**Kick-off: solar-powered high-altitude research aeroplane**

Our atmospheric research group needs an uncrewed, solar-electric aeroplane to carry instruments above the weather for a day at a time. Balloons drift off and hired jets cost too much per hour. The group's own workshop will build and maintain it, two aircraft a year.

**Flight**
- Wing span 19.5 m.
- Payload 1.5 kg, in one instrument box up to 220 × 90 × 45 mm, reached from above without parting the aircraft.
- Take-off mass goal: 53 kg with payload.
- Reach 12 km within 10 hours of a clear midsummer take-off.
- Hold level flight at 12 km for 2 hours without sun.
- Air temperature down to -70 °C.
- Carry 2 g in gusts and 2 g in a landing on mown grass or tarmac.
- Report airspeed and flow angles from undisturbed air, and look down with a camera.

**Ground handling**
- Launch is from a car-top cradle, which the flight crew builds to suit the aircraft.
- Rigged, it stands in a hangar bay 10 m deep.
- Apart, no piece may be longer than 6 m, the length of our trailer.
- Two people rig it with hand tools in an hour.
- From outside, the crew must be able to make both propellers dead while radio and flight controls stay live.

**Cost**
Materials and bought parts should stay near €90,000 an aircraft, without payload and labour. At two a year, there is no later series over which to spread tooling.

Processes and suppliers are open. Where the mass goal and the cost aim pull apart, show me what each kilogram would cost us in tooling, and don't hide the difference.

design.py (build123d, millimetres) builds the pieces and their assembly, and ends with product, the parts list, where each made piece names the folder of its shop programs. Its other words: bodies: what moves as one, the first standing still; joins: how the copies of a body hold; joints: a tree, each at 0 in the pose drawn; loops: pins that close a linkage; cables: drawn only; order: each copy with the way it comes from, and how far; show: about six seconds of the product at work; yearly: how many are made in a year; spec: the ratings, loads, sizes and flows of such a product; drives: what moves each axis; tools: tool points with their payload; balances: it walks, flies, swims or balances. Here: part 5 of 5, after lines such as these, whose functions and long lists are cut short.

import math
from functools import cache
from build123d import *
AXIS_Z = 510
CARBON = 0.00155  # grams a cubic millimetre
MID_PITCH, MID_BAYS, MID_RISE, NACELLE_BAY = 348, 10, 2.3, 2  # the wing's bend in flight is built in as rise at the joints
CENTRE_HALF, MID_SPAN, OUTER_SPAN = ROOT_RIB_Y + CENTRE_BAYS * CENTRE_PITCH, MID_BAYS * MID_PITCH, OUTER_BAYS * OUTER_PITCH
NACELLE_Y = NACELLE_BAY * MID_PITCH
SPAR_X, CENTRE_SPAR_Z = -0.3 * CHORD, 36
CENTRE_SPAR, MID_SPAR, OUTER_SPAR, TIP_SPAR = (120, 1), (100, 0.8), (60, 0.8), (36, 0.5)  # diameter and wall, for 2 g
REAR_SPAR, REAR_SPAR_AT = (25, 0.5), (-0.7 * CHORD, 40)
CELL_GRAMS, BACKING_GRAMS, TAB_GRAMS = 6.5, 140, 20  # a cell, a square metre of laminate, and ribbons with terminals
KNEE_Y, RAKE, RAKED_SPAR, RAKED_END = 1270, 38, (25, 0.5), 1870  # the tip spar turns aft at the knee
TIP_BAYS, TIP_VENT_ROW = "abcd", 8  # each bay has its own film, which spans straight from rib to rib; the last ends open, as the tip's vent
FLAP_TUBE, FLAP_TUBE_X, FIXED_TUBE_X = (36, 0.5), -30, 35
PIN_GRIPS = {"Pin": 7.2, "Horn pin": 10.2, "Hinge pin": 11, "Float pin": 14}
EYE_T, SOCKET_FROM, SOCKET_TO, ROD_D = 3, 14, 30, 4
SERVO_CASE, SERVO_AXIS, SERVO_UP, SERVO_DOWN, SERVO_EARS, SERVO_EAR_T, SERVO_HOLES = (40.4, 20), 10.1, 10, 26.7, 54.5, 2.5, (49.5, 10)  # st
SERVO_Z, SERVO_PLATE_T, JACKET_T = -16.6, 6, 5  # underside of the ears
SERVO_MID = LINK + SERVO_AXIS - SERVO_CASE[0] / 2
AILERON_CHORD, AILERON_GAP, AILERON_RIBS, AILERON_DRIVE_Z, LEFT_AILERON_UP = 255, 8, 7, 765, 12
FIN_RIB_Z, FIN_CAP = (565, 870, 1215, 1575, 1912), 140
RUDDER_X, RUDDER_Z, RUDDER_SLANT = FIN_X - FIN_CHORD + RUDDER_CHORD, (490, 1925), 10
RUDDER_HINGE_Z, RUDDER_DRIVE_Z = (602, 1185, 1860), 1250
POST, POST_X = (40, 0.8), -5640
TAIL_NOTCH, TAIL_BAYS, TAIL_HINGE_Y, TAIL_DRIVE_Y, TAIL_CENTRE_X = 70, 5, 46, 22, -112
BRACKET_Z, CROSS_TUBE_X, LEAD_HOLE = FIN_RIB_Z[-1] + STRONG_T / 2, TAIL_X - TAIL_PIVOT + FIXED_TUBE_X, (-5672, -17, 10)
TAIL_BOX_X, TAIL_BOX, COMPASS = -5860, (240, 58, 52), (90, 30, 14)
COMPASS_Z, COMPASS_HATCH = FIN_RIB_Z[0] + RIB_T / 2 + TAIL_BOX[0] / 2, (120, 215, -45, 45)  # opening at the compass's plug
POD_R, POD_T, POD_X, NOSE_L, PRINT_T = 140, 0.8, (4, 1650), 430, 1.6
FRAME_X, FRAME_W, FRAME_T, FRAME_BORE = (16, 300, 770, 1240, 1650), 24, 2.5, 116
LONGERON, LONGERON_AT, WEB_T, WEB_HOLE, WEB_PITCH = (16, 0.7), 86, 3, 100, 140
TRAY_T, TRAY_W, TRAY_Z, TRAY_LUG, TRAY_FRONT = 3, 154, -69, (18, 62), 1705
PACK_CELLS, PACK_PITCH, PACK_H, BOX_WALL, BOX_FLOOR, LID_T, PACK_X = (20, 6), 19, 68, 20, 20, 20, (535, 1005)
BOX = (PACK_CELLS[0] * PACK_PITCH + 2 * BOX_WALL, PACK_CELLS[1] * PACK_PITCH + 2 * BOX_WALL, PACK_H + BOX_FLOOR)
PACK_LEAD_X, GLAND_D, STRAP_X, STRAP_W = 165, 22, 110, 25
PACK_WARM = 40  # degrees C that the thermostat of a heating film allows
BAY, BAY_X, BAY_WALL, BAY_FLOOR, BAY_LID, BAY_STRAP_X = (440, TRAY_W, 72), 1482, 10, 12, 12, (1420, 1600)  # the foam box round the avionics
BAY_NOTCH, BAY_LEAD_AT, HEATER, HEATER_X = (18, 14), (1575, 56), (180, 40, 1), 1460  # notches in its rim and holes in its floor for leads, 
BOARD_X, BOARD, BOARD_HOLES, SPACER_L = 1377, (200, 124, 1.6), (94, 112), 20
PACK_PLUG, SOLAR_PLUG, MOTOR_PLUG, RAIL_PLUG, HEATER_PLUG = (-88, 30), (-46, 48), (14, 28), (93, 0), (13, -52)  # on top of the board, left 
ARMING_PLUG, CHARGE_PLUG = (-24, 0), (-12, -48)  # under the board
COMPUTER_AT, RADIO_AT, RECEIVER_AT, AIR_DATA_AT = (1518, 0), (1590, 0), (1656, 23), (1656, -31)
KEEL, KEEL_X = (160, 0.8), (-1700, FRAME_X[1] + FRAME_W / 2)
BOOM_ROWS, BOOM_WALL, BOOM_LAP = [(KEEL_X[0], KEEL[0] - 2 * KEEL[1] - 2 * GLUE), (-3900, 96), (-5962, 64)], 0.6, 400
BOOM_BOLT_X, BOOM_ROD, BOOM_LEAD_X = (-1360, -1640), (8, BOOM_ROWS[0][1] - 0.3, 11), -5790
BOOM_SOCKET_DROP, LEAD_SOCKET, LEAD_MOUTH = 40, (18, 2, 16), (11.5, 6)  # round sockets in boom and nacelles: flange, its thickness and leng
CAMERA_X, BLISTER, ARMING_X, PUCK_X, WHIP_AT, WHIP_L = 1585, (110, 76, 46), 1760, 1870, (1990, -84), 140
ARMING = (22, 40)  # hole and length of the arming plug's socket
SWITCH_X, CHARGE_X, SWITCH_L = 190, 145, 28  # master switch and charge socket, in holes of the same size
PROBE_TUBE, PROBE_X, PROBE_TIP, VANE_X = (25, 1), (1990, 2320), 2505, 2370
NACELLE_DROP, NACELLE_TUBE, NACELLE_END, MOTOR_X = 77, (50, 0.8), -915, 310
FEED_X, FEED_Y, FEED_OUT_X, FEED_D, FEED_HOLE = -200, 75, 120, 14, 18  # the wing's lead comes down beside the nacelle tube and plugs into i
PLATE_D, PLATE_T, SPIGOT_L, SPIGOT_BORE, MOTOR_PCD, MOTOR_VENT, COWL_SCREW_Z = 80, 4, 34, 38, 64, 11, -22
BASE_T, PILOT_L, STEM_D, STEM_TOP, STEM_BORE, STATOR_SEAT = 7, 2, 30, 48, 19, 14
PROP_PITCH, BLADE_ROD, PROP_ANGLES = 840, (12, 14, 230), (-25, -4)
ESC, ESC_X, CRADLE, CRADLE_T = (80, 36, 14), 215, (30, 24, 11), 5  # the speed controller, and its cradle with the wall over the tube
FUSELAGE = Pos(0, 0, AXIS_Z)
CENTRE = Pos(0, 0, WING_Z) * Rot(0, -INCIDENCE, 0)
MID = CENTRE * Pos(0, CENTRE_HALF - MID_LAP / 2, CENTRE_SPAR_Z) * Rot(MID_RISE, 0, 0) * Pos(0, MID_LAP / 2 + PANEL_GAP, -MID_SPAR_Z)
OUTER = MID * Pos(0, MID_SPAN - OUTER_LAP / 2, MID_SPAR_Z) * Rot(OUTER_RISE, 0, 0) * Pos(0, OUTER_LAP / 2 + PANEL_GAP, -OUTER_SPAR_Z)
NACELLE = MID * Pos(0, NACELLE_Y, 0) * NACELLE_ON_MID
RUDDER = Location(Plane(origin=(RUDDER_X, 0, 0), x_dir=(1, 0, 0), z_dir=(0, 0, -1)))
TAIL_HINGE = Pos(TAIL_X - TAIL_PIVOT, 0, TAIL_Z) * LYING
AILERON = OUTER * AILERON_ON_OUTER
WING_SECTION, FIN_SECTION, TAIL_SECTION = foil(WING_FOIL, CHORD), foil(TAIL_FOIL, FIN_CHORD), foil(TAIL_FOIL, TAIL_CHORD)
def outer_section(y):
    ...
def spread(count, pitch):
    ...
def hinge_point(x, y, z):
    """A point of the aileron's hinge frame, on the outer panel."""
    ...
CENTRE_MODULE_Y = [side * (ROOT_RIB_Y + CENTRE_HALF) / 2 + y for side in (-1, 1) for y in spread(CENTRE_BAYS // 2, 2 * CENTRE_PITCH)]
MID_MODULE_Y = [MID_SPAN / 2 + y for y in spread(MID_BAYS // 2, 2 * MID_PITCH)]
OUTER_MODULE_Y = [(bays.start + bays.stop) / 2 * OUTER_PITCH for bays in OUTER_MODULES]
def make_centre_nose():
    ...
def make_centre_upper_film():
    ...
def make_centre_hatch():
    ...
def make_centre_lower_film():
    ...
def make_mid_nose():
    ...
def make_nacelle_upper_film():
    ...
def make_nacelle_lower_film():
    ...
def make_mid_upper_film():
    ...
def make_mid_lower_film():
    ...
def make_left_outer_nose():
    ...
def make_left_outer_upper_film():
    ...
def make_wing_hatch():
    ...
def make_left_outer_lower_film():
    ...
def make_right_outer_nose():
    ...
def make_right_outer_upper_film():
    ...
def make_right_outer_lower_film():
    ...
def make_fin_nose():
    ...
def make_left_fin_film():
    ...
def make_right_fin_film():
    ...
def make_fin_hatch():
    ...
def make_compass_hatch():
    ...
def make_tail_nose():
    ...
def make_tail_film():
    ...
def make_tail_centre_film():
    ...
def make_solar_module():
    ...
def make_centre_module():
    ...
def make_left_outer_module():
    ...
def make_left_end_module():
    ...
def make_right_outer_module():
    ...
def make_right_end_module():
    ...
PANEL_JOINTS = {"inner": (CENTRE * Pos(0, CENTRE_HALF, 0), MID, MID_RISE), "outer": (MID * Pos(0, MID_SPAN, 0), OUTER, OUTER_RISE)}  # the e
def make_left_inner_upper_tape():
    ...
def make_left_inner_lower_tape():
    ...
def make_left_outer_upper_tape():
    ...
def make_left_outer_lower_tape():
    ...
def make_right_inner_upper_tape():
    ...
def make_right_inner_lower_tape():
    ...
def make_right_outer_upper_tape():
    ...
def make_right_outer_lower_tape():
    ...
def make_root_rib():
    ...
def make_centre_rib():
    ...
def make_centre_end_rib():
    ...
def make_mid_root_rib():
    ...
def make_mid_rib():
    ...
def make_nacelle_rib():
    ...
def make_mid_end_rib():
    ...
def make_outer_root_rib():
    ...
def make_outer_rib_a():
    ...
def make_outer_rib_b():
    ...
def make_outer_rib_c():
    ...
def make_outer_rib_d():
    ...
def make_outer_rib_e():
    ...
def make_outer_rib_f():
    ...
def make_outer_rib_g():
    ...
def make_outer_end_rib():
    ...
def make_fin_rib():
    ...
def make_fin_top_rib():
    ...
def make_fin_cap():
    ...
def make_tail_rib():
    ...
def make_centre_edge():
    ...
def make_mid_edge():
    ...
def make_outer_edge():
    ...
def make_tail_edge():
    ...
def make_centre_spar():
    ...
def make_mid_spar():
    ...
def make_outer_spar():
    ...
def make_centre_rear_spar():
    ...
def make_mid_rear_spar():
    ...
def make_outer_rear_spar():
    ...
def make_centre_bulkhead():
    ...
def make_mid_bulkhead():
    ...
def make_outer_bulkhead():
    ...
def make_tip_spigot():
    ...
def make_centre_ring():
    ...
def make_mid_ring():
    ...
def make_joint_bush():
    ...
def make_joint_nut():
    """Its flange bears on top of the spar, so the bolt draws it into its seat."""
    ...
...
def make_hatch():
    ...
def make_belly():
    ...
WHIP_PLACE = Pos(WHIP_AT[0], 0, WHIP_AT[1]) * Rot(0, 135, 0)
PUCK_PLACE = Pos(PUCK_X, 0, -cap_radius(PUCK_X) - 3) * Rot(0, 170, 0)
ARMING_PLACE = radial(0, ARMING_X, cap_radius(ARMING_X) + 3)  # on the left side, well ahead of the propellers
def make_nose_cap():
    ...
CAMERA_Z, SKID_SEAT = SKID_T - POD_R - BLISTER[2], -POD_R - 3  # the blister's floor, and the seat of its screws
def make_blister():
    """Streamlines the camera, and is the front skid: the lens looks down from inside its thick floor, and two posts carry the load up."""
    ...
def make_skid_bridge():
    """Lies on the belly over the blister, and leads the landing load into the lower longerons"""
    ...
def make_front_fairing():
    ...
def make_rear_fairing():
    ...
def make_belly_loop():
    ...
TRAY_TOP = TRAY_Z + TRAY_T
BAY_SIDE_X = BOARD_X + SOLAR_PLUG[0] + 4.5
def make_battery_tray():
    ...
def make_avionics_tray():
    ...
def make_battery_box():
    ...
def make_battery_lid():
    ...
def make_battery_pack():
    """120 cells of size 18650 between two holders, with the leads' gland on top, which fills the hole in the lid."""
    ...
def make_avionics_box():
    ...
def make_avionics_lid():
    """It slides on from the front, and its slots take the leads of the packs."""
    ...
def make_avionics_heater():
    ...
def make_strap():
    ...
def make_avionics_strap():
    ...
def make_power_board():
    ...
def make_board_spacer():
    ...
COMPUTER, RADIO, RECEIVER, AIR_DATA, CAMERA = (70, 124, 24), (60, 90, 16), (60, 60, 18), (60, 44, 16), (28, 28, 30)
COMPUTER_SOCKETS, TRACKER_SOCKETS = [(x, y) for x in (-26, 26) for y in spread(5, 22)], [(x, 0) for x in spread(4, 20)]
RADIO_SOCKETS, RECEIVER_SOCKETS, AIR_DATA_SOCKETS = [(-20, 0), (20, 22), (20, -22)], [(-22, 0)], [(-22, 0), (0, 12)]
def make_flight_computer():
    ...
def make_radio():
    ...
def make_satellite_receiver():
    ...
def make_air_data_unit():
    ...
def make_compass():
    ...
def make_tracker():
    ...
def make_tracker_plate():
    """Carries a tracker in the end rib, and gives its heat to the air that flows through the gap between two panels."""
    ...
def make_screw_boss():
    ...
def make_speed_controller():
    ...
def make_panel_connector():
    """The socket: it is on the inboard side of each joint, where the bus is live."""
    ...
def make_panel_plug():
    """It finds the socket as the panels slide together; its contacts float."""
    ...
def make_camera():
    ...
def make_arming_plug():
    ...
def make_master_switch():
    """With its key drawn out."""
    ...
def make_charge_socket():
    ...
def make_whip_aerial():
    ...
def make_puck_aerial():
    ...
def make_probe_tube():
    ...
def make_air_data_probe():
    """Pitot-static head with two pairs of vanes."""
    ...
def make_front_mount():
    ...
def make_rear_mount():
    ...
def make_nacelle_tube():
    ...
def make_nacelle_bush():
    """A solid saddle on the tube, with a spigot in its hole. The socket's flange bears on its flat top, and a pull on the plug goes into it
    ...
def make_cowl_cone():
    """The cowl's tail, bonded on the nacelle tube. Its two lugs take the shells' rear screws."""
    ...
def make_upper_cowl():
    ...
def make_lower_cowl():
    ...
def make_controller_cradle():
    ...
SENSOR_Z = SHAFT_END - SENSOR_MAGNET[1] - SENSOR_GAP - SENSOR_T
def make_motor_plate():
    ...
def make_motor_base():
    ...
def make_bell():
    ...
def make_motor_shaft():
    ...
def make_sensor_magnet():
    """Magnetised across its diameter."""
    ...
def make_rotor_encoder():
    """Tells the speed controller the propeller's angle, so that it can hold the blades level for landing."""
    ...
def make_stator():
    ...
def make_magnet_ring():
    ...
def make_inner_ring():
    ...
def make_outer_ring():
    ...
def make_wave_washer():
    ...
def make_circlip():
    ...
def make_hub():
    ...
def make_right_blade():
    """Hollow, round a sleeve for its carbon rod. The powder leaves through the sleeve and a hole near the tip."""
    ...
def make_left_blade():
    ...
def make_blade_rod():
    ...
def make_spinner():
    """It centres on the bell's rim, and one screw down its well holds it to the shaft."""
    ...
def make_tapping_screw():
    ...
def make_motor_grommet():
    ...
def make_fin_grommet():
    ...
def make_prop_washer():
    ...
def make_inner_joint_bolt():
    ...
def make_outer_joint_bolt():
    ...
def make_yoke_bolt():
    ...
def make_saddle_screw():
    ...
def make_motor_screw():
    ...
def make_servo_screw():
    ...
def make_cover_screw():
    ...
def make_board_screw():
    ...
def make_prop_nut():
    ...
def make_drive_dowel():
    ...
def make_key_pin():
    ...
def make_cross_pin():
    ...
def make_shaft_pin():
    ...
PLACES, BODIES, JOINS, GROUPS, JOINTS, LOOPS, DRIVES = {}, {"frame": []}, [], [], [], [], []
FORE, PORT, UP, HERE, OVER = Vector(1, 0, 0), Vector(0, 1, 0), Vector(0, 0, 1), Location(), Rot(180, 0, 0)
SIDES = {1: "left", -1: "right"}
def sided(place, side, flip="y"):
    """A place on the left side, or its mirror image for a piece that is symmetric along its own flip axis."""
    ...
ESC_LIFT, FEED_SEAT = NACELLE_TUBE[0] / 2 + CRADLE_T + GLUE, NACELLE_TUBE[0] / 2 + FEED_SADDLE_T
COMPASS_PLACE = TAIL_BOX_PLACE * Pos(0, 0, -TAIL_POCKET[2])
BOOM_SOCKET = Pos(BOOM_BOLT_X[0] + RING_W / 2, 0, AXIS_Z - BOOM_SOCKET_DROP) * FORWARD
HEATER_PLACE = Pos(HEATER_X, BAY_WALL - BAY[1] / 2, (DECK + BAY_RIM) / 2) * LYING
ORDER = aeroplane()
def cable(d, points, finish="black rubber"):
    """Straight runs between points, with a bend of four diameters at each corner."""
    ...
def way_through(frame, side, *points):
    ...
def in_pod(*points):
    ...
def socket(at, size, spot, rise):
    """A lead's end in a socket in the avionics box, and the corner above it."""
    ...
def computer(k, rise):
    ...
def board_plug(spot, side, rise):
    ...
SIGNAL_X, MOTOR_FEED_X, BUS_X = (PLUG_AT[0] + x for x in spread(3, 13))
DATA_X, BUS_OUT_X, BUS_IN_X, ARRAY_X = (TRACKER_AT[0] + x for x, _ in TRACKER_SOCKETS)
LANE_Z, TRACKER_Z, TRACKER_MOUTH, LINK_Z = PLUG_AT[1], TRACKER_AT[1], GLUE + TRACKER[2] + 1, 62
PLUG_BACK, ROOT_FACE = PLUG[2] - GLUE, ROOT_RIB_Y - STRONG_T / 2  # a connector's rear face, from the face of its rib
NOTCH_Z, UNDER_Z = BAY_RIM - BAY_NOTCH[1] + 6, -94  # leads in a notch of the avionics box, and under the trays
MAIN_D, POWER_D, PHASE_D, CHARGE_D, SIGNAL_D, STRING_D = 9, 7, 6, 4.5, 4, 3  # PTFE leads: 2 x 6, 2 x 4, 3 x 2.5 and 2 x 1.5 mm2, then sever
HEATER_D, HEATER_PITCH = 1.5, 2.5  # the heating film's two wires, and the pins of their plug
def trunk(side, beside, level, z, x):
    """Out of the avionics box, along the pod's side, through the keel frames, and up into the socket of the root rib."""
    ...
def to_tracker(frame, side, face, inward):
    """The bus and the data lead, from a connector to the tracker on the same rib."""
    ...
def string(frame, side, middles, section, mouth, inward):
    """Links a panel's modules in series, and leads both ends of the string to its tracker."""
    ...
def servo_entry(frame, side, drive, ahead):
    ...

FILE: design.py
def wing_cables(side):
    centre, mid, outer = (lambda *points, frame=frame: way_through(frame, side, *points) for frame in (CENTRE, MID, OUTER))
    pod, side_y, root = sided(NACELLE, side), -ESC_LIFT - ESC[2] / 2, ROOT_FACE + PLUG_BACK
    mouths = CENTRE_HALF - TRACKER_MOUTH, MID_SPAN - TRACKER_MOUTH
    servo_y = hinge_point(SERVO_MID + 50, 0, AILERON_DRIVE_Z + SERVO_Z - 15).Y
    across_centre = lambda x: centre((x, root, LANE_Z), (x, CENTRE_HALF - PLUG_BACK, LANE_Z))
    to_nacelle = lambda x, z, beside: mid((x, PLUG_BACK, z), (x, NACELLE_Y - side * FEED_Y, z)) + way_through(pod, 1, (FEED_X + beside, -FEED_Y, 0), (FEED_X + beside, LEAD_MOUTH[1] - FEED_SEAT, 0))
    to_controller = lambda z: way_through(pod, 1, (FEED_OUT_X + 6, side_y - 4, z), (ESC_X - ESC[0] / 2, side_y - 1, z))
    in_nacelle = lambda z: way_through(pod, 1, (FEED_X, LEAD_SOCKET[2] - FEED_SEAT, z), (FEED_X, 17, z), (FEED_OUT_X - 22, 17, z)) + to_controller(z)
    power = [
        board_plug(MOTOR_PLUG, side, NOTCH_Z) + way_through(FUSELAGE, side, (BAY_SIDE_X + 4.5, MOTOR_PLUG[1], NOTCH_Z)) + trunk(side, 4.5, NOTCH_Z, 0, MOTOR_FEED_X),
        across_centre(MOTOR_FEED_X),
        to_nacelle(MOTOR_FEED_X, LANE_Z, -1.5),
        in_nacelle(1.5),
    ]
    phases = way_through(pod, 1, (ESC_X + ESC[0] / 2, side_y, 0), (ESC_X + ESC[0] / 2 + 10, side_y, 0), (MOTOR_X - 20, -MOTOR_PCD / 2, 0), (MOTOR_X + STATOR_SEAT - 3.5, -MOTOR_PCD / 2, 0))
    encoder = way_through(pod, 1, (MOTOR_X + SENSOR_Z, 8, -4), (FEED_OUT_X + 3.5, 8, -4), (FEED_OUT_X + 3.5, side_y - 4, -4), (ESC_X - ESC[0] / 2, side_y - 4, -4))
    bus = [
        board_plug(SOLAR_PLUG, side, NOTCH_Z) + trunk(side, -4.5, NOTCH_Z, -12, BUS_X),
        centre((BUS_X, root, LANE_Z), (BUS_X, root + 40, LANE_Z), (BUS_IN_X, root + 230, TRACKER_Z), (BUS_IN_X, mouths[0], TRACKER_Z)),
        mid((BUS_IN_X, TRACKER_MOUTH, TRACKER_Z), (BUS_IN_X, mouths[1], TRACKER_Z)),
    ]
    signal = [
        computer(2 + 2 * side, NOTCH_Z + 5.5) + way_through(FUSELAGE, side, (BAY_SIDE_X, COMPUTER_SOCKETS[4][1], NOTCH_Z + 5.5)) + trunk(side, 0, NOTCH_Z + 5.5, 12, SIGNAL_X),
        across_centre(SIGNAL_X),
        mid((SIGNAL_X, PLUG_BACK, LANE_Z), (SIGNAL_X, MID_SPAN - PLUG_BACK, LANE_Z)),
        outer((SIGNAL_X, PLUG_BACK, LANE_Z), (SIGNAL_X, servo_y, LANE_Z), (SPAR_X, servo_y, 0)) + servo_entry(AILERON, side, AILERON_DRIVE_Z, 30),
    ]
    thin = [to_nacelle(MOTOR_FEED_X + 6.5, LANE_Z - 6, 4), in_nacelle(-4), encoder]
    trackers = [lead for frame, face, inward in ((CENTRE, CENTRE_HALF, -1), (MID, 0, 1), (MID, MID_SPAN, -1), (OUTER, 0, 1)) for lead in to_tracker(frame, side, face, inward)]
    wing = lambda y: WING_SECTION
    strings = string(CENTRE, side, CENTRE_MODULE_Y[2:], wing, mouths[0], -1) + string(OUTER, side, OUTER_MODULE_Y, outer_section, TRACKER_MOUTH, 1)
    strings += string(MID, side, MID_MODULE_Y[:NACELLE_BAY], wing, TRACKER_MOUTH, 1) + string(MID, side, MID_MODULE_Y[NACELLE_BAY:], wing, mouths[1], -1)
    heavy = [*(cable(POWER_D, way) for way in power), cable(PHASE_D, phases), *(cable(POWER_D, way, "red rubber") for way in bus)]
    return [*heavy, *(cable(SIGNAL_D, way, "white rubber") for way in signal), *(cable(STRING_D, way, "white rubber") for way in thin), *trackers, *strings]


def tail_cables():
    """The servos' twisted leads pass the compass at 100 mm."""
    beside, lead_x, lead_y, over = POST[0] / 2 + 6, *LEAD_HOLE[:2], TRAY_TOP + BOX[2] + LID_T + 12
    mouth, back = (BOOM_SOCKET.position.X - depth for depth in (LEAD_MOUTH[1], LEAD_SOCKET[2]))
    keel = in_pod((FRAME_X[3], -4, NOTCH_Z), (FRAME_X[3], -4, over), (PACK_X[1] + PACK_LEAD_X, -40, over), (KEEL_X[1] - 20, -40, over), (mouth + 300, 0, -BOOM_SOCKET_DROP), (mouth, 0, -BOOM_SOCKET_DROP))
    boom = lambda dx, dy, dz: in_pod(
        (back, dy, dz - BOOM_SOCKET_DROP), (BOOM_BOLT_X[1] - 200, dy, dz - BOOM_SOCKET_DROP), (POST_X + 200, beside, 2 * dz), (POST_X - 40, beside, 2 * dz), (BOOM_LEAD_X + 60, dy, 2 * dz - 8), (BOOM_LEAD_X + dx, dy, 2 * dz - 8))
    up = lambda dx, dy, z: [Vector(BOOM_LEAD_X + dx, dy, z)]
    return [
        cable(SIGNAL_D, computer(2, NOTCH_Z) + in_pod((BAY_X - BAY[0] / 2 + 30, -4, NOTCH_Z)) + keel, "white rubber"),
        cable(STRING_D, boom(-4, 0, 3) + up(-4, 0, COMPASS_Z) + way_through(COMPASS_PLACE, 1, (0, 0, COMPASS[2] + 1)), "white rubber"),
        cable(SIGNAL_D, boom(1, -3, 0) + up(1, -3, RUDDER_DRIVE_Z - 10) + servo_entry(RUDDER, 1, -RUDDER_DRIVE_Z, BOOM_LEAD_X - RUDDER_X - SERVO_MID - SERVO_CASE[0] / 2), "white rubber"),
        cable(SIGNAL_D, boom(2, 2, -3) + up(2, 2, COMPASS_Z) + up(30, 0, FIN_RIB_Z[1]) + up(30, 0, FIN_RIB_Z[-2] + 40) + [Vector(lead_x, lead_y, z) for z in (FIN_RIB_Z[-1] - 60, BRACKET_Z + 15)] + servo_entry(TAIL_HINGE, 1, TAIL_DRIVE_Y, 18), "white rubber"),
    ]


def pod_cables():
    aerial = lambda place, depth: way_through(FUSELAGE * place, 1, (0, 0, -depth - 25), (0, 0, -depth))
    pack_top, board_z, arming_x = TRAY_TOP + BOX[2] + LID_T + 4, TRAY_TOP + SPACER_L, BOARD_X + ARMING_PLUG[0]
    gland = lambda k, y, rise: in_pod((PACK_X[k] + PACK_LEAD_X, y, pack_top), (PACK_X[k] + PACK_LEAD_X, y, pack_top + rise))
    front_notch = lambda y: in_pod(*((BAY_X + BAY[0] / 2 + x, y, NOTCH_Z) for x in (-25, 25)))
    under = lambda y, to: in_pod((BOARD_X - 100, y, UNDER_Z), (to + 25, y, UNDER_Z), (to, 0, UNDER_Z), (to, 0, SWITCH_L - POD_R))
    (lead_x, lead_y), (charge_x, charge_y), thermostat = BAY_LEAD_AT, (BOARD_X + CHARGE_PLUG[0], CHARGE_PLUG[1]), way_through(FUSELAGE * HEATER_PLACE, 1, (12 - HEATER[0] / 2, 0, 4))
    to_heater = board_plug(HEATER_PLUG, 1, thermostat[0].Z - AXIS_Z) + thermostat
    return [
        *(cable(MAIN_D, gland(k, 0, rise) + board_plug(PACK_PLUG, side, pack_top + rise)[::-1], "red rubber") for k, (side, rise) in enumerate(zip(SIDES, (44, 30)))),
        cable(STRING_D, computer(3, NOTCH_Z) + in_pod((BAY_X - BAY[0] / 2 + 30, 4, NOTCH_Z), (FRAME_X[3], 4, NOTCH_Z), (FRAME_X[3], 4, pack_top + 14)) + gland(1, 7.5, 14)[::-1], "white rubber"),
        cable(STRING_D, gland(1, -7.5, 14) + gland(0, -7.5, 14)[::-1], "white rubber"),
        cable(MAIN_D, in_pod((arming_x, 0, board_z), (arming_x, 0, UNDER_Z), (TRAY_FRONT, 20, UNDER_Z)) + aerial(ARMING_PLACE, ARMING[1]), "red rubber"),
        cable(CHARGE_D, in_pod((charge_x, charge_y, board_z), (charge_x, charge_y, UNDER_Z)) + under(-8, CHARGE_X), "red rubber"),
        cable(STRING_D, computer(9, -12) + in_pod((lead_x, lead_y, -12), (lead_x, lead_y, UNDER_Z)) + under(8, SWITCH_X), "white rubber"),
        *(cable(HEATER_D, [point + FORE * x for point in to_heater], colour + " rubber") for x, colour in zip(spread(2, HEATER_PITCH), ("red", "black"))),
        cable(SIGNAL_D, board_plug(RAIL_PLUG, 1, -12) + computer(1, -12)[::-1], "red rubber"),
        cable(STRING_D, computer(7, -12) + socket(RADIO_AT, RADIO, RADIO_SOCKETS[0], -12)[::-1]),
        cable(STRING_D, computer(8, -12) + socket(RECEIVER_AT, RECEIVER, RECEIVER_SOCKETS[0], -12)[::-1]),
        cable(STRING_D, computer(6, -12) + socket(AIR_DATA_AT, AIR_DATA, AIR_DATA_SOCKETS[0], -12)[::-1]),
        cable(STRING_D, computer(5, -12) + in_pod((lead_x, -lead_y, -12), (lead_x, -lead_y, UNDER_Z), (CAMERA_X, 0, -115), (CAMERA_X, 0, CAMERA_Z + CAMERA[2]))),
        cable(POWER_D, socket(AIR_DATA_AT, AIR_DATA, AIR_DATA_SOCKETS[1], NOTCH_Z) + in_pod((BAY_X + BAY[0] / 2, 0, NOTCH_Z), (PROBE_X[0] - 100, 0, 0), (PROBE_X[1] - 30, 0, 0)), "white rubber"),  # pitot hose, static hose and the vanes' lead as one
        cable(STRING_D, socket(RADIO_AT, RADIO, RADIO_SOCKETS[1], NOTCH_Z) + front_notch(6.5) + in_pod((PUCK_X + 20, 22, 0)) + aerial(WHIP_PLACE, 20)),
        cable(STRING_D, socket(RADIO_AT, RADIO, RADIO_SOCKETS[2], NOTCH_Z) + front_notch(-6.5) + in_pod((PUCK_X - 10, -22, 0)) + aerial(PUCK_PLACE, 12)),
    ]


# ---------------------------------------------------------------- the aeroplane


def copies(name, piece):
    return [place * piece for place in PLACES[name]]


if __name__ == "__main__":
    assembly = Compound(children=[
        *copies("Keel", make_keel()),  # Keel
        *copies("Saddle", make_saddle()),  # Saddle
        *copies("Yoke", make_yoke()),  # Yoke
        *copies("Keel frame", make_keel_frame()),  # Keel frame
        *copies("Longeron", make_longeron()),  # Longeron
        *copies("Ring frame", make_ring_frame()),  # Ring frame
        *copies("Short web", make_short_web()),  # Short web
        *copies("Long web", make_long_web()),  # Long web
        *copies("Plug seat", make_plug_seat()),  # Plug seat
        *copies("Battery tray", make_battery_tray()),  # Battery tray
        *copies("Avionics tray", make_avionics_tray()),  # Avionics tray
        *copies("Avionics box", make_avionics_box()),  # Avionics box
        *copies("Avionics lid", make_avionics_lid()),  # Avionics lid
        *copies("Avionics heater", make_avionics_heater()),  # Avionics heater
        *copies("Avionics strap", make_avionics_strap()),  # Avionics strap
        *copies("Board spacer", make_board_spacer()),  # Board spacer
        *copies("Board screw", make_board_screw()),  # Board screw
        *copies("Power board", make_power_board()),  # Power board
        *copies("Flight computer", make_flight_computer()),  # Flight computer
        *copies("Radio", make_radio()),  # Radio
        *copies("Satellite receiver", make_satellite_receiver()),  # Satellite receiver
        *copies("Air data unit", make_air_data_unit()),  # Air data unit
        *copies("Tapping screw", make_tapping_screw()),  # Tapping screw
        *copies("Battery box", make_battery_box()),  # Battery box
        *copies("Battery pack", make_battery_pack()),  # Battery pack
        *copies("Battery lid", make_battery_lid()),  # Battery lid
        *copies("Strap", make_strap()),  # Strap
        *copies("Belly", make_belly()),  # Belly
        *copies("Arming plug", make_arming_plug()),  # Arming plug
        *copies("Master switch", make_master_switch()),  # Master switch
        *copies("Charge socket", make_charge_socket()),  # Charge socket
        *copies("Skid bridge", make_skid_bridge()),  # Skid bridge
        *copies("Blister", make_blister()),  # Blister
        *copies("Camera", make_camera()),  # Camera
        *copies("Hatch", make_hatch()),  # Hatch
        *copies("Nose cap", make_nose_cap()),  # Nose cap
        *copies("Probe tube", make_probe_tube()),  # Probe tube
        *copies("Air data probe", make_air_data_probe()),  # Air data probe
        *copies("Whip aerial", make_whip_aerial()),  # Whip aerial
        *copies("Puck aerial", make_puck_aerial()),  # Puck aerial
        *copies("Fixed lug", make_fixed_lug()),  # Fixed lug
        *copies("Moving lug", make_moving_lug()),  # Moving lug
        *copies("Horn", make_horn()),  # Horn
        *copies("Rudder rib", make_rudder_rib()),  # Rudder rib
        *copies("Rudder top rib", make_rudder_top_rib()),  # Rudder top rib
        *copies("Rudder tube", make_rudder_tube()),  # Rudder tube
        *copies("Rudder edge", make_rudder_edge()),  # Rudder edge
        *copies("Rudder nose", make_rudder_nose()),  # Rudder nose
        *copies("Left rudder film", make_left_rudder_film()),  # Left rudder film
        *copies("Right rudder film", make_right_rudder_film()),  # Right rudder film
        *copies("Tail spar", make_tail_spar()),  # Tail spar
        *copies("Tail rib", make_tail_rib()),  # Tail rib
        *copies("Tail edge", make_tail_edge()),  # Tail edge
        *copies("Tail nose", make_tail_nose()),  # Tail nose
        *copies("Tail film", make_tail_film()),  # Tail film
        *copies("Tail centre film", make_tail_centre_film()),  # Tail centre film
        *copies("Boom", make_boom()),  # Boom
        *copies("Boom block", make_boom_block()),  # Boom block
        *copies("Boom rod", make_boom_rod()),  # Boom rod
        *copies("Lead socket", make_lead_socket()),  # Lead socket
        *copies("Boom bush", make_boom_bush()),  # Boom bush
        *copies("Post collar", make_post_collar()),  # Post collar
        *copies("Spar collar", make_spar_collar()),  # Spar collar
        *copies("Fin post", make_fin_post()),  # Fin post
        *copies("Fin rear spar", make_fin_rear_spar()),  # Fin rear spar
        *copies("Fin rib", make_fin_rib()),  # Fin rib
        *copies("Fin top rib", make_fin_top_rib()),  # Fin top rib
        *copies("Servo plate", make_servo_plate()),  # Servo plate
        *copies("Servo case", make_servo_case()),  # Servo case
        *copies("Servo output", make_servo_output()),  # Servo output
        *copies("Servo screw", make_servo_screw()),  # Servo screw
        *copies("Servo jacket", make_servo_jacket()),  # Servo jacket
        *copies("Rudder jacket", make_rudder_jacket()),  # Rudder jacket
        *copies("Tail box", make_tail_box()),  # Tail box
        *copies("Compass", make_compass()),  # Compass
        *copies("Left cheek", make_left_cheek()),  # Left cheek
        *copies("Right cheek", make_right_cheek()),  # Right cheek
        *copies("Cross tube", make_cross_tube()),  # Cross tube
        *copies("Cheek ring", make_cheek_ring()),  # Cheek ring
        *copies("Fin cap", make_fin_cap()),  # Fin cap
        *copies("Hinge bush", make_hinge_bush()),  # Hinge bush
        *copies("Pushrod", make_pushrod()),  # Pushrod
        *copies("Link eye", make_link_eye()),  # Link eye
        *copies("Pin", make_pin()),  # Pin
        *copies("Horn pin", make_horn_pin()),  # Horn pin
        *copies("Hinge pin", make_hinge_pin()),  # Hinge pin
        *copies("Float pin", make_float_pin()),  # Float pin
        *copies("Key pin", make_key_pin()),  # Key pin
        *copies("E clip", make_e_clip()),  # E clip
        *copies("Fin nose", make_fin_nose()),  # Fin nose
        *copies("Right fin film", make_right_fin_film()),  # Right fin film
        *copies("Fin hatch", make_fin_hatch()),  # Fin hatch
        *copies("Compass hatch", make_compass_hatch()),  # Compass hatch
        *copies("Fin web", make_fin_web()),  # Fin web

        *copies("Left fin film", make_left_fin_film()),  # Left fin film
        *copies("Centre spar", make_centre_spar()),  # Centre spar
        *copies("Centre bulkhead", make_centre_bulkhead()),  # Centre bulkhead
        *copies("Yoke block", make_yoke_block()),  # Yoke block
        *copies("Yoke sleeve", make_yoke_sleeve()),  # Yoke sleeve
        *copies("Root rib", make_root_rib()),  # Root rib
        *copies("Beam", make_beam()),  # Beam
        *copies("Beam spacer", make_beam_spacer()),  # Beam spacer
        *copies("Shear panel", make_shear_panel()),  # Shear panel
        *copies("Centre ring", make_centre_ring()),  # Centre ring
        *copies("Centre rib", make_centre_rib()),  # Centre rib
        *copies("Centre end rib", make_centre_end_rib()),  # Centre end rib
        *copies("Joint bush", make_joint_bush()),  # Joint bush
        *copies("Joint nut", make_joint_nut()),  # Joint nut
        *copies("Panel connector", make_panel_connector()),  # Panel connector
        *copies("Panel plug", make_panel_plug()),  # Panel plug
        *copies("Tracker", make_tracker()),  # Tracker
        *copies("Tracker plate", make_tracker_plate()),  # Tracker plate
        *copies("Screw boss", make_screw_boss()),  # Screw boss
        *copies("Centre rear spar", make_centre_rear_spar()),  # Centre rear spar
        *copies("Centre edge", make_centre_edge()),  # Centre edge
        *copies("Centre nose", make_centre_nose()),  # Centre nose
        *copies("Centre upper film", make_centre_upper_film()),  # Centre upper film
        *copies("Centre lower film", make_centre_lower_film()),  # Centre lower film
        *copies("Solar module", make_solar_module()),  # Solar module
        *copies("Centre module", make_centre_module()),  # Centre module
        *copies("Centre hatch", make_centre_hatch()),  # Centre hatch
        *copies("Yoke bolt", make_yoke_bolt()),  # Yoke bolt
        *copies("Saddle screw", make_saddle_screw()),  # Saddle screw
        *copies("Front fairing", make_front_fairing()),  # Front fairing
        *copies("Rear fairing", make_rear_fairing()),  # Rear fairing
        *copies("Cover screw", make_cover_screw()),  # Cover screw
        *copies("Belly loop", make_belly_loop()),  # Belly loop
        *copies("Mid spar", make_mid_spar()),  # Mid spar
        *copies("Mid block", make_mid_block()),  # Mid block
        *copies("Mid bulkhead", make_mid_bulkhead()),  # Mid bulkhead
        *copies("Mid ring", make_mid_ring()),  # Mid ring
        *copies("Mid root rib", make_mid_root_rib()),  # Mid root rib
        *copies("Mid rib", make_mid_rib()),  # Mid rib
        *copies("Front mount", make_front_mount()),  # Front mount
        *copies("Nacelle rib", make_nacelle_rib()),  # Nacelle rib
        *copies("Rear mount", make_rear_mount()),  # Rear mount
        *copies("Mid end rib", make_mid_end_rib()),  # Mid end rib
        *copies("Mid rear spar", make_mid_rear_spar()),  # Mid rear spar
        *copies("Drag pin", make_drag_pin()),  # Drag pin
        *copies("Mid edge", make_mid_edge()),  # Mid edge
        *copies("Mid nose", make_mid_nose()),  # Mid nose
        *copies("Nacelle upper film", make_nacelle_upper_film()),  # Nacelle upper film
        *copies("Nacelle lower film", make_nacelle_lower_film()),  # Nacelle lower film
        *copies("Mid upper film", make_mid_upper_film()),  # Mid upper film
        *copies("Mid lower film", make_mid_lower_film()),  # Mid lower film
        *copies("Inner joint bolt", make_inner_joint_bolt()),  # Inner joint bolt
        *copies("Aileron rib", make_aileron_rib()),  # Aileron rib
        *copies("Aileron tube", make_aileron_tube()),  # Aileron tube
        *copies("Aileron edge", make_aileron_edge()),  # Aileron edge
        *copies("Aileron nose", make_aileron_nose()),  # Aileron nose
        *copies("Aileron web", make_aileron_web()),  # Aileron web
        *copies("Aileron upper film", make_aileron_upper_film()),  # Aileron upper film
        *copies("Aileron lower film", make_aileron_lower_film()),  # Aileron lower film
        *copies("Outer spar", make_outer_spar()),  # Outer spar
        *copies("Outer block", make_outer_block()),  # Outer block
        *copies("Outer bulkhead", make_outer_bulkhead()),  # Outer bulkhead
        *copies("Tip spigot", make_tip_spigot()),  # Tip spigot
        *copies("Outer root rib", make_outer_root_rib()),  # Outer root rib
        *copies("Outer rib a", make_outer_rib_a()),  # Outer rib a
        *copies("Outer rib b", make_outer_rib_b()),  # Outer rib b
        *copies("Outer rib c", make_outer_rib_c()),  # Outer rib c
        *copies("Outer rib d", make_outer_rib_d()),  # Outer rib d
        *copies("Outer rib e", make_outer_rib_e()),  # Outer rib e
        *copies("Outer rib f", make_outer_rib_f()),  # Outer rib f
        *copies("Outer rib g", make_outer_rib_g()),  # Outer rib g
        *copies("Outer end rib", make_outer_end_rib()),  # Outer end rib
        *copies("Outer rear spar", make_outer_rear_spar()),  # Outer rear spar
        *copies("Outer edge", make_outer_edge()),  # Outer edge
        *copies("Left outer nose", make_left_outer_nose()),  # Left outer nose
        *copies("Left outer upper film", make_left_outer_upper_film()),  # Left outer upper film
        *copies("Left outer lower film", make_left_outer_lower_film()),  # Left outer lower film
        *copies("Wing hatch", make_wing_hatch()),  # Wing hatch
        *copies("Left outer module", make_left_outer_module()),  # Left outer module
        *copies("Left end module", make_left_end_module()),  # Left end module
        *copies("Front bow", make_front_bow()),  # Front bow
        *copies("Tip rib a", make_tip_rib_a()),  # Tip rib a
        *copies("Tip rib b", make_tip_rib_b()),  # Tip rib b
        *copies("Tip rib c", make_tip_rib_c()),  # Tip rib c
        *copies("Tip rib d", make_tip_rib_d()),  # Tip rib d
        *copies("Rear bow", make_rear_bow()),  # Rear bow
        *copies("Tip spar", make_tip_spar()),  # Tip spar
        *copies("Tip elbow", make_tip_elbow()),  # Tip elbow
        *copies("Raked spar", make_raked_spar()),  # Raked spar
        *copies("Left upper tip film a", make_left_upper_tip_film_a()),  # Left upper tip film a
        *copies("Left upper tip film b", make_left_upper_tip_film_b()),  # Left upper tip film b
        *copies("Left upper tip film c", make_left_upper_tip_film_c()),  # Left upper tip film c
        *copies("Left upper tip film d", make_left_upper_tip_film_d()),  # Left upper tip film d
        *copies("Left lower tip film a", make_left_lower_tip_film_a()),  # Left lower tip film a
        *copies("Left lower tip film b", make_left_lower_tip_film_b()),  # Left lower tip film b
        *copies("Left lower tip film c", make_left_lower_tip_film_c()),  # Left lower tip film c
        *copies("Left lower tip film d", make_left_lower_tip_film_d()),  # Left lower tip film d
        *copies("Outer joint bolt", make_outer_joint_bolt()),  # Outer joint bolt
        *copies("Left inner upper tape", make_left_inner_upper_tape()),  # Left inner upper tape
        *copies("Left inner lower tape", make_left_inner_lower_tape()),  # Left inner lower tape
        *copies("Left outer upper tape", make_left_outer_upper_tape()),  # Left outer upper tape
        *copies("Left outer lower tape", make_left_outer_lower_tape()),  # Left outer lower tape
        *copies("Right inner upper tape", make_right_inner_upper_tape()),  # Right inner upper tape
        *copies("Right inner lower tape", make_right_inner_lower_tape()),  # Right inner lower tape
        *copies("Right outer upper tape", make_right_outer_upper_tape()),  # Right outer upper tape
        *copies("Right outer lower tape", make_right_outer_lower_tape()),  # Right outer lower tape
        *copies("Motor base", make_motor_base()),  # Motor base
        *copies("Outer ring", make_outer_ring()),  # Outer ring
        *copies("Inner ring", make_inner_ring()),  # Inner ring
        *copies("Wave washer", make_wave_washer()),  # Wave washer
        *copies("Motor shaft", make_motor_shaft()),  # Motor shaft
        *copies("Circlip", make_circlip()),  # Circlip
        *copies("Sensor magnet", make_sensor_magnet()),  # Sensor magnet
        *copies("Rotor encoder", make_rotor_encoder()),  # Rotor encoder
        *copies("Shaft pin", make_shaft_pin()),  # Shaft pin
        *copies("Stator", make_stator()),  # Stator
        *copies("Magnet ring", make_magnet_ring()),  # Magnet ring
        *copies("Bell", make_bell()),  # Bell
        *copies("Drive dowel", make_drive_dowel()),  # Drive dowel
        *copies("Hub", make_hub()),  # Hub
        *copies("Blade rod", make_blade_rod()),  # Blade rod
        *copies("Cross pin", make_cross_pin()),  # Cross pin
        *copies("Left blade", make_left_blade()),  # Left blade
        *copies("Nacelle tube", make_nacelle_tube()),  # Nacelle tube
        *copies("Motor plate", make_motor_plate()),  # Motor plate
        *copies("Motor screw", make_motor_screw()),  # Motor screw
        *copies("Motor grommet", make_motor_grommet()),  # Motor grommet
        *copies("Fin grommet", make_fin_grommet()),  # Fin grommet
        *copies("Controller cradle", make_controller_cradle()),  # Controller cradle
        *copies("Speed controller", make_speed_controller()),  # Speed controller
        *copies("Nacelle bush", make_nacelle_bush()),  # Nacelle bush
        *copies("Cowl cone", make_cowl_cone()),  # Cowl cone
        *copies("Upper cowl", make_upper_cowl()),  # Upper cowl
        *copies("Lower cowl", make_lower_cowl()),  # Lower cowl
        *copies("Prop washer", make_prop_washer()),  # Prop washer
        *copies("Prop nut", make_prop_nut()),  # Prop nut
        *copies("Spinner", make_spinner()),  # Spinner
        *copies("Right outer nose", make_right_outer_nose()),  # Right outer nose
        *copies("Right outer upper film", make_right_outer_upper_film()),  # Right outer upper film
        *copies("Right outer lower film", make_right_outer_lower_film()),  # Right outer lower film
        *copies("Right outer module", make_right_outer_module()),  # Right outer module
        *copies("Right end module", make_right_end_module()),  # Right end module
        *copies("Right upper tip film a", make_right_upper_tip_film_a()),  # Right upper tip film a
        *copies("Right upper tip film b", make_right_upper_tip_film_b()),  # Right upper tip film b
        *copies("Right upper tip film c", make_right_upper_tip_film_c()),  # Right upper tip film c
        *copies("Right upper tip film d", make_right_upper_tip_film_d()),  # Right upper tip film d
        *copies("Right lower tip film a", make_right_lower_tip_film_a()),  # Right lower tip film a
        *copies("Right lower tip film b", make_right_lower_tip_film_b()),  # Right lower tip film b
        *copies("Right lower tip film c", make_right_lower_tip_film_c()),  # Right lower tip film c
        *copies("Right lower tip film d", make_right_lower_tip_film_d()),  # Right lower tip film d
        *copies("Right blade", make_right_blade()),  # Right blade
    ])


def folder(name):
    return name.lower().replace(" ", "_")


def made(material, finish, *names):
    return {name: {"folder": folder(name), "material": material, "finish": finish} for name in names}


def handed(*names):
    return [f"{side} {name}" for name in names for side in ("Left", "Right")]


def bought(name, material, finish, grams, **more):
    return {"bought": name, "material": material, "finish": finish, "grams": grams, **more}


def carbon(name, size, finish="black plastic", kind="tube"):
    return {name: bought(f"carbon-epoxy {kind} {' x '.join(map(str, size))}, for the {name.lower()}", "carbon fibre", finish, round(globals()["make_" + folder(name)]().volume * CARBON, 1))}


def solar(cells, square_metres, *names):
    """A laminate of bare back-contact cells, each giving 0.58 V and 3.4 W."""
    grams = round(cells * CELL_GRAMS + square_metres * BACKING_GRAMS + TAB_GRAMS)
    return {name: bought(f"flexible solar panel, {cells} cells of 125 mm, {0.58 * cells:.0f} V {3.4 * cells:.0f} W, {name.lower()}", "silicon", CELLS, grams) for name in names}


ORANGE, FRAMEWORK, CELLS = "#f0522a paint", "#3c413f plastic", "#333b38 plastic"
SERVO = "heated digital servo in the standard case, 24 V 1.3 A, 1.6 N m rated, 3.2 N m peak, 320 deg/s, with 32 mm arm"
DRIVE_MOTOR = "frameless outer-rotor brushless motor 102 x 32, 55 rpm/V, 48 V 1 kW, 4 N m rated, 6 N m peak, with thermistor"

PIECES = {
    # "foam" is rigid structural foam of 150 kg/m3, not a soft one
    **made("foam", FRAMEWORK, "Centre rib", "Mid rib", *("Outer rib " + letter for letter in "abcdefg"), "Aileron web", "Centre bulkhead", "Mid bulkhead", "Outer bulkhead"),
    **made("foam", "#666c70 plastic", "Tip rib a", "Tip rib b", "Tip rib c", "Tip rib d", "Aileron rib", "Aileron nose", "Tail rib", "Tail nose"),
    **made("foam", "#9aa0aa plastic", "Fin rib", "Fin web", "Rudder rib", "Rudder top rib"),
    **made("foam", "white plastic", "Centre nose", "Mid nose", *handed("outer nose"), "Fin nose", "Fin cap", "Rudder nose"),
    **made("foam", "white plastic", "Tail box", "Servo jacket", "Rudder jacket", "Battery box", "Battery lid", "Avionics box", "Avionics lid"),
    **made("plywood", "birch", "Battery tray", "Avionics tray", "Short web", "Long web", "Centre ring", "Mid ring", "Yoke block", "Mid block", "Outer block", "Boom block", "Tip spigot"),
    **made("plywood", "#3c413f paint", "Root rib", "Shear panel", "Centre end rib", "Mid root rib", "Nacelle rib", "Fin top rib", "Centre edge", "Mid edge", "Outer edge", "Rear bow", "Aileron edge", "Tail edge"),
    **made("plywood", "#55483f paint", "Mid end rib", "Outer root rib", "Outer end rib"),
    **made("plywood", "white paint", "Front bow", "Rudder edge"),
    **made("PET", "clear", *(f"{panel} {face} film" for panel in ("Centre", "Nacelle", "Mid", "Left outer", "Right outer", "Aileron") for face in ("upper", "lower")), *handed("fin film", "rudder film"), "Tail film", "Tail centre film", "Wing hatch", "Fin hatch", "Compass hatch", "Centre hatch"),
    **made("PET", "clear", *handed(*(f"{face} tip film {letter}" for face in ("upper", "lower") for letter in TIP_BAYS))),
    **made("plywood", ORANGE, "Hatch", "Belly"),
    **made("PA12", ORANGE, "Nose cap", "Front fairing", "Rear fairing", "Cowl cone", "Upper cowl", "Lower cowl", "Spinner"),
    **made("PA12", "white plastic", *handed("blade"), "Keel frame", "Ring frame", "Controller cradle"),
    **made("PA12", "black plastic", "Tip elbow", "Front mount", "Rear mount", "Post collar", "Spar collar", "Blister", "Link eye"),
    **made("PA12", "black plastic", "Skid bridge", "Screw boss", "Cheek ring", "Boom bush", "Nacelle bush", "Plug seat"),
    **made("aluminium 7075-T6", "anodised aluminium", "Yoke", "Saddle", "Fixed lug", "Moving lug", "Horn", "Servo plate", "Drag pin", "Boom rod", "Motor plate", "Motor base", "Bell", "Hub"),
    **made("aluminium 6063-T6", "black anodised aluminium", "Beam"),
    **made("alloy steel 42CrMo4", "black paint", "Belly loop"),
    **made("aluminium 5052-H32", "black anodised aluminium", *handed("cheek"), "Tracker plate"),
    **made("titanium grade 2", "titanium", "Joint bush", "Joint nut", "Yoke sleeve"),
    **made("stainless steel 303", "stainless steel", *PIN_GRIPS, "Motor shaft"),
    **made("FR4", "green plastic", "Power board"),
    **carbon("Centre spar", CENTRE_SPAR),
    **carbon("Mid spar", MID_SPAR),
    **carbon("Outer spar", OUTER_SPAR),
    **carbon("Tip spar", TIP_SPAR),
    **carbon("Raked spar", RAKED_SPAR),
    **carbon("Centre rear spar", REAR_SPAR),
    **carbon("Mid rear spar", REAR_SPAR),
    **carbon("Outer rear spar", REAR_SPAR),
    **carbon("Aileron tube", FLAP_TUBE),
    **carbon("Rudder tube", FLAP_TUBE, "white paint"),
    **carbon("Tail spar", FLAP_TUBE),
    **carbon("Cross tube", REAR_SPAR),
    **carbon("Fin post", POST, "grey paint"),
    **carbon("Fin rear spar", REAR_SPAR),
    **carbon("Keel", KEEL),
    **carbon("Boom", (round(BOOM_ROWS[0][1]), BOOM_ROWS[-1][1], BOOM_WALL), kind="tapered tube"),
    **carbon("Longeron", LONGERON),
    **carbon("Probe tube", PROBE_TUBE),
    **carbon("Nacelle tube", NACELLE_TUBE),
    **carbon("Pushrod", [ROD_D], kind="rod"),
    **carbon("Blade rod", BLADE_ROD[:1], kind="rod"),
    **solar(45, 0.8, "Solar module"),
    **solar(36, 0.7, "Centre module"),
    **solar(61, 1.1, *handed("outer module")),
    **solar(22, 0.4, *handed("end module")),
    "Battery pack": bought("lithium-ion battery pack 12S10P of 18650 cells, 43 V 1500 Wh, with protection and balancing board (CAN gauge, enable input, no charge under 0 C), thermistor, and a 40 W heater with thermostat at 40 C and thermal fuse", "steel", "#2f5fa8 plastic", 6300),
    **{name: bought("self-adhesive polyester tape 25 x 0.06, for -70 C", "PET", "clear", 2.5, flexible=True) for joint in PANEL_JOINTS for name in handed(f"{joint} upper tape", f"{joint} lower tape")},
    "Strap": bought("hook-and-loop strap 25 x 600", "fabric", "black fabric", 8, flexible=True),
    "Avionics strap": bought("hook-and-loop strap 25 x 550", "fabric", "black fabric", 7, flexible=True),
    "Avionics heater": bought("self-adhesive heating film 180 x 40, 48 V 15 W, with thermostat at 10 C and thermal fuse", "silicone", "#b5651d plastic", 14),
    "Tracker": bought("solar MPPT charge controller module, step-up and step-down, 98%, 30 to 150 V in, 50 V 15 A out, off under 30 V, with CAN and enable input", "aluminium", "black anodised aluminium", 150),
    "Speed controller": bought("brushless speed controller 60 V 40 A with encoder input and position hold, isolated CAN, potted, with heat sink", "aluminium", "aluminium", 85),
    "Flight computer": bought("autopilot module with inertial unit, CAN and servo distribution, two supply inputs of 12 to 24 V, 5 W", "aluminium", "black paint", 220),
    "Radio": bought("telemetry and command radio module, 12 V 6 W", "aluminium", "aluminium", 110),
    "Satellite receiver": bought("satellite navigation receiver module with patch aerial, 5 V", "ABS", "black plastic", 60),
    "Air data unit": bought("air-data pressure sensor module, 5 V", "ABS", "black plastic", 45),
    "Compass": bought("magnetometer sensor module, 5 V", "ABS", "black plastic", 35),
    "Camera": bought("camera module with lens, 5 V", "aluminium", "black paint", 45),
    "Air data probe": bought("pitot-static probe with flow vanes", "aluminium", "aluminium", 140),
    "Whip aerial": bought("whip aerial, 900 MHz", "TPE", "black plastic", 18),
    "Puck aerial": bought("puck aerial, 2.4 GHz", "ABS", "black plastic", 22),
    "Arming plug": bought("arming plug with panel socket, 60 V 60 A", "PA6", "black plastic", 24),
    "Master switch": bought("key switch for a 22 mm panel hole, 60 V 1 A", "zinc", "chrome", 32),
    "Charge socket": bought("panel socket for a 22 mm hole, 2 poles, 60 V 10 A", "PA6", "black plastic", 14),
    "Panel connector": bought("wing connector socket, 4 power contacts of 60 A and 8 signal contacts", "PA6", "black plastic", 22),
    "Panel plug": bought("wing connector plug, floating, 4 power contacts of 60 A and 8 signal contacts", "PA6", "black plastic", 24),
    "Lead socket": bought("round socket for a 14 mm hole, 2 power contacts of 30 A and 8 signal contacts", "PA6", "black plastic", 6),
    "Rotor encoder": bought("on-axis magnetic encoder module 38 x 4, absolute, 5 V", "FR4", "green plastic", 7),
    "Stator": bought(DRIVE_MOTOR, "copper", "copper", 640),
    "Magnet ring": bought(DRIVE_MOTOR, "steel", "steel", 198),
    "Servo case": bought(SERVO, "PA6", "black plastic", 59),
    "Servo output": bought(SERVO, "aluminium", "aluminium", 6),
    "Hinge bush": bought("flanged plain bush 4 x 5.5 x 4, flange 9.5, plastic", "acetal (POM)", "grey plastic", 0.12),
    "Circlip": bought("shaft circlip DIN 471 10 x 1, groove 9.6 x 1.1", "spring steel", "blackened steel", 0.43, flexible=True),
    "Wave washer": bought("wave spring washer for bearing 608, 21.6 x 17.8 x 0.3, 30 N", "spring steel", "steel", 0.28, flexible=True),
    "Board spacer": bought("hexagon standoff M3 x 20, female-female, 5.5 across flats, brass", "brass", "brass", 3.5, threads=[{"male": False, "d": 3, "pitch": 0.5, "from": [0, 0, 0], "to": [0, 0, SPACER_L]}]),
    "Beam spacer": bought("aluminium round spacer M5 x 20, plain, outside 10", "aluminium", "aluminium", 3.05),
    "Motor grommet": bought("sleeve grommet for an 11 mm hole, 11 x 7 x 11", "silicone", "black rubber", 0.9),
    "Fin grommet": bought("sleeve grommet for a 10 mm hole, 10 x 6 x 6", "silicone", "black rubber", 0.5),
    "Inner ring": {"bought": "BEARING 6900"},
    "Outer ring": {"bought": "BEARING 6900"},
    "Inner joint bolt": {"bought": "ISO4762 M6x120"},
    "Outer joint bolt": {"bought": "ISO4762 M6x100"},
    "Yoke bolt": {"bought": "ISO4762 M6x140"},
    "Saddle screw": {"bought": "ISO4762 M5x30"},
    "Motor screw": {"bought": "ISO4762 M4x10"},
    "Servo screw": {"bought": "ISO4762 M3x6"},
    "Cover screw": {"bought": "ISO7380 M4x10"},
    "Board screw": {"bought": "ISO7380 M3x6"},
    "Tapping screw": {"bought": "TAPPING 2.9x9.5"},
    "Prop nut": {"bought": "ISO7040 M8"},
    "Prop washer": {"bought": "ISO7089 M8"},
    "Drive dowel": {"bought": "ISO2338 3x16"},
    "Key pin": {"bought": "ISO2338 3x8"},
    "Cross pin": {"bought": "ISO2338 3x24"},
    "Shaft pin": {"bought": "ISO2338 3x30"},
    "Sensor magnet": {"bought": "MAGNET 6x3"},
    "E clip": {"bought": "DIN6799 3.2"},
}


def flying(turns, roll, yaw, pitch, seconds):
    move = {"left propeller": 360 * turns, "right propeller": 360 * turns, "left aileron": roll - LEFT_AILERON_UP, "right aileron": -roll, "rudder": yaw, "tailplane": pitch}
    return {"move": move, "seconds": seconds, "steady": True}


product = {
    "name": "Solar high-altitude aeroplane",
    "yearly": 2,
    "pieces": PIECES,
    "bodies": BODIES,
    # "glue" is epoxy, but for the joint tapes, the film hatches, the servo jackets, the speed controllers, the heating film and the units in the avionics box
    #   and in the fin, which peel off their tape
    # Each upper film is turned round its trailing-edge strip and bonded under it; the turn isn't drawn
    # Screws in metal threads are set with removable locking compound, which is not listed
    # Hinge bushes are sold oversize for their press and drawn as fitted; flange and clip keep them in
    "joins": JOINS,
    "joints": JOINTS,
    "loops": LOOPS,
    "drives": DRIVES,
    "balances": True,
    "tools": [{"on": "Keel-1", "at": [sum(FRAME_X[:2]) / 2, 0, AXIS_Z + FRAME_LEAD_Y], "payload_kg": 1.5}],  # instruments are strapped on the keel, under the hatch
    # Bus, 36 to 50 V: two packs, each fused at 40 A (red 9 mm leads), and four trackers chained along each wing, fused at 40 A (red 7 mm leads of 4 mm2, contacts of 60 A).
    #   The flight computer holds each wing to 32 A. The longest string has 135 cells: 78 V at work, 117 V open at -70 C. The charge socket is fused at 10 A (red 4.5 mm lead).
    # Motor rail, 36 to 50 V, 2 x 25 A at most: from the bus through the arming plug and a 30 A fuse to each speed controller (black 7 mm leads), and from there three
    #   phases (23 A rated, 35 A peak) and the thermistor to the stator, and a thin lead to the encoder. Pulling the arming plug stops both motors and nothing else.
    # Wing and tail servo rails, 24 V, 3 A each for two servos of 1.3 A, and avionics rail, 12 V, 3 A: three converters on the power board, each with its own fuse, and one
    #   lead to the flight computer, which runs on the tail's rail if its own fails. The heating film in the avionics box has a 1 A fuse on the board.
    # The master switch closes an enable wire that runs through the white leads to both packs and all trackers: without the key, the bus is dead.
    # A CAN pair in the same leads brings the flight computer each pack's voltage, current, charge and temperature, and carries its orders to trackers and speed controllers.
    # The white wing leads branch at the connectors to trackers, speed controllers and aileron servos, and the boom's lead at its socket to rudder servo, tailplane servo and compass.
    #   Radio, satellite receiver, air-data unit and camera each have a lead to the flight computer; aerials and probe, to their units.
    "cables": [*wing_cables(1), *wing_cables(-1), *tail_cables(), *pod_cables()],
    "order": ORDER,
    "show": [flying(2, 0, 0, 14, 1.5), flying(4, 19, -24, 0, 1.5), flying(7, -19, 24, -14, 2), flying(9, LEFT_AILERON_UP, 0, 0, 1.3)],
    "spec": {"grams": 53000, "size": [8960, 19500, None], "volts": 43, "hot": {name: PACK_WARM for name in ("Battery pack-1", "Battery pack-2", "Avionics heater-1")}},
}
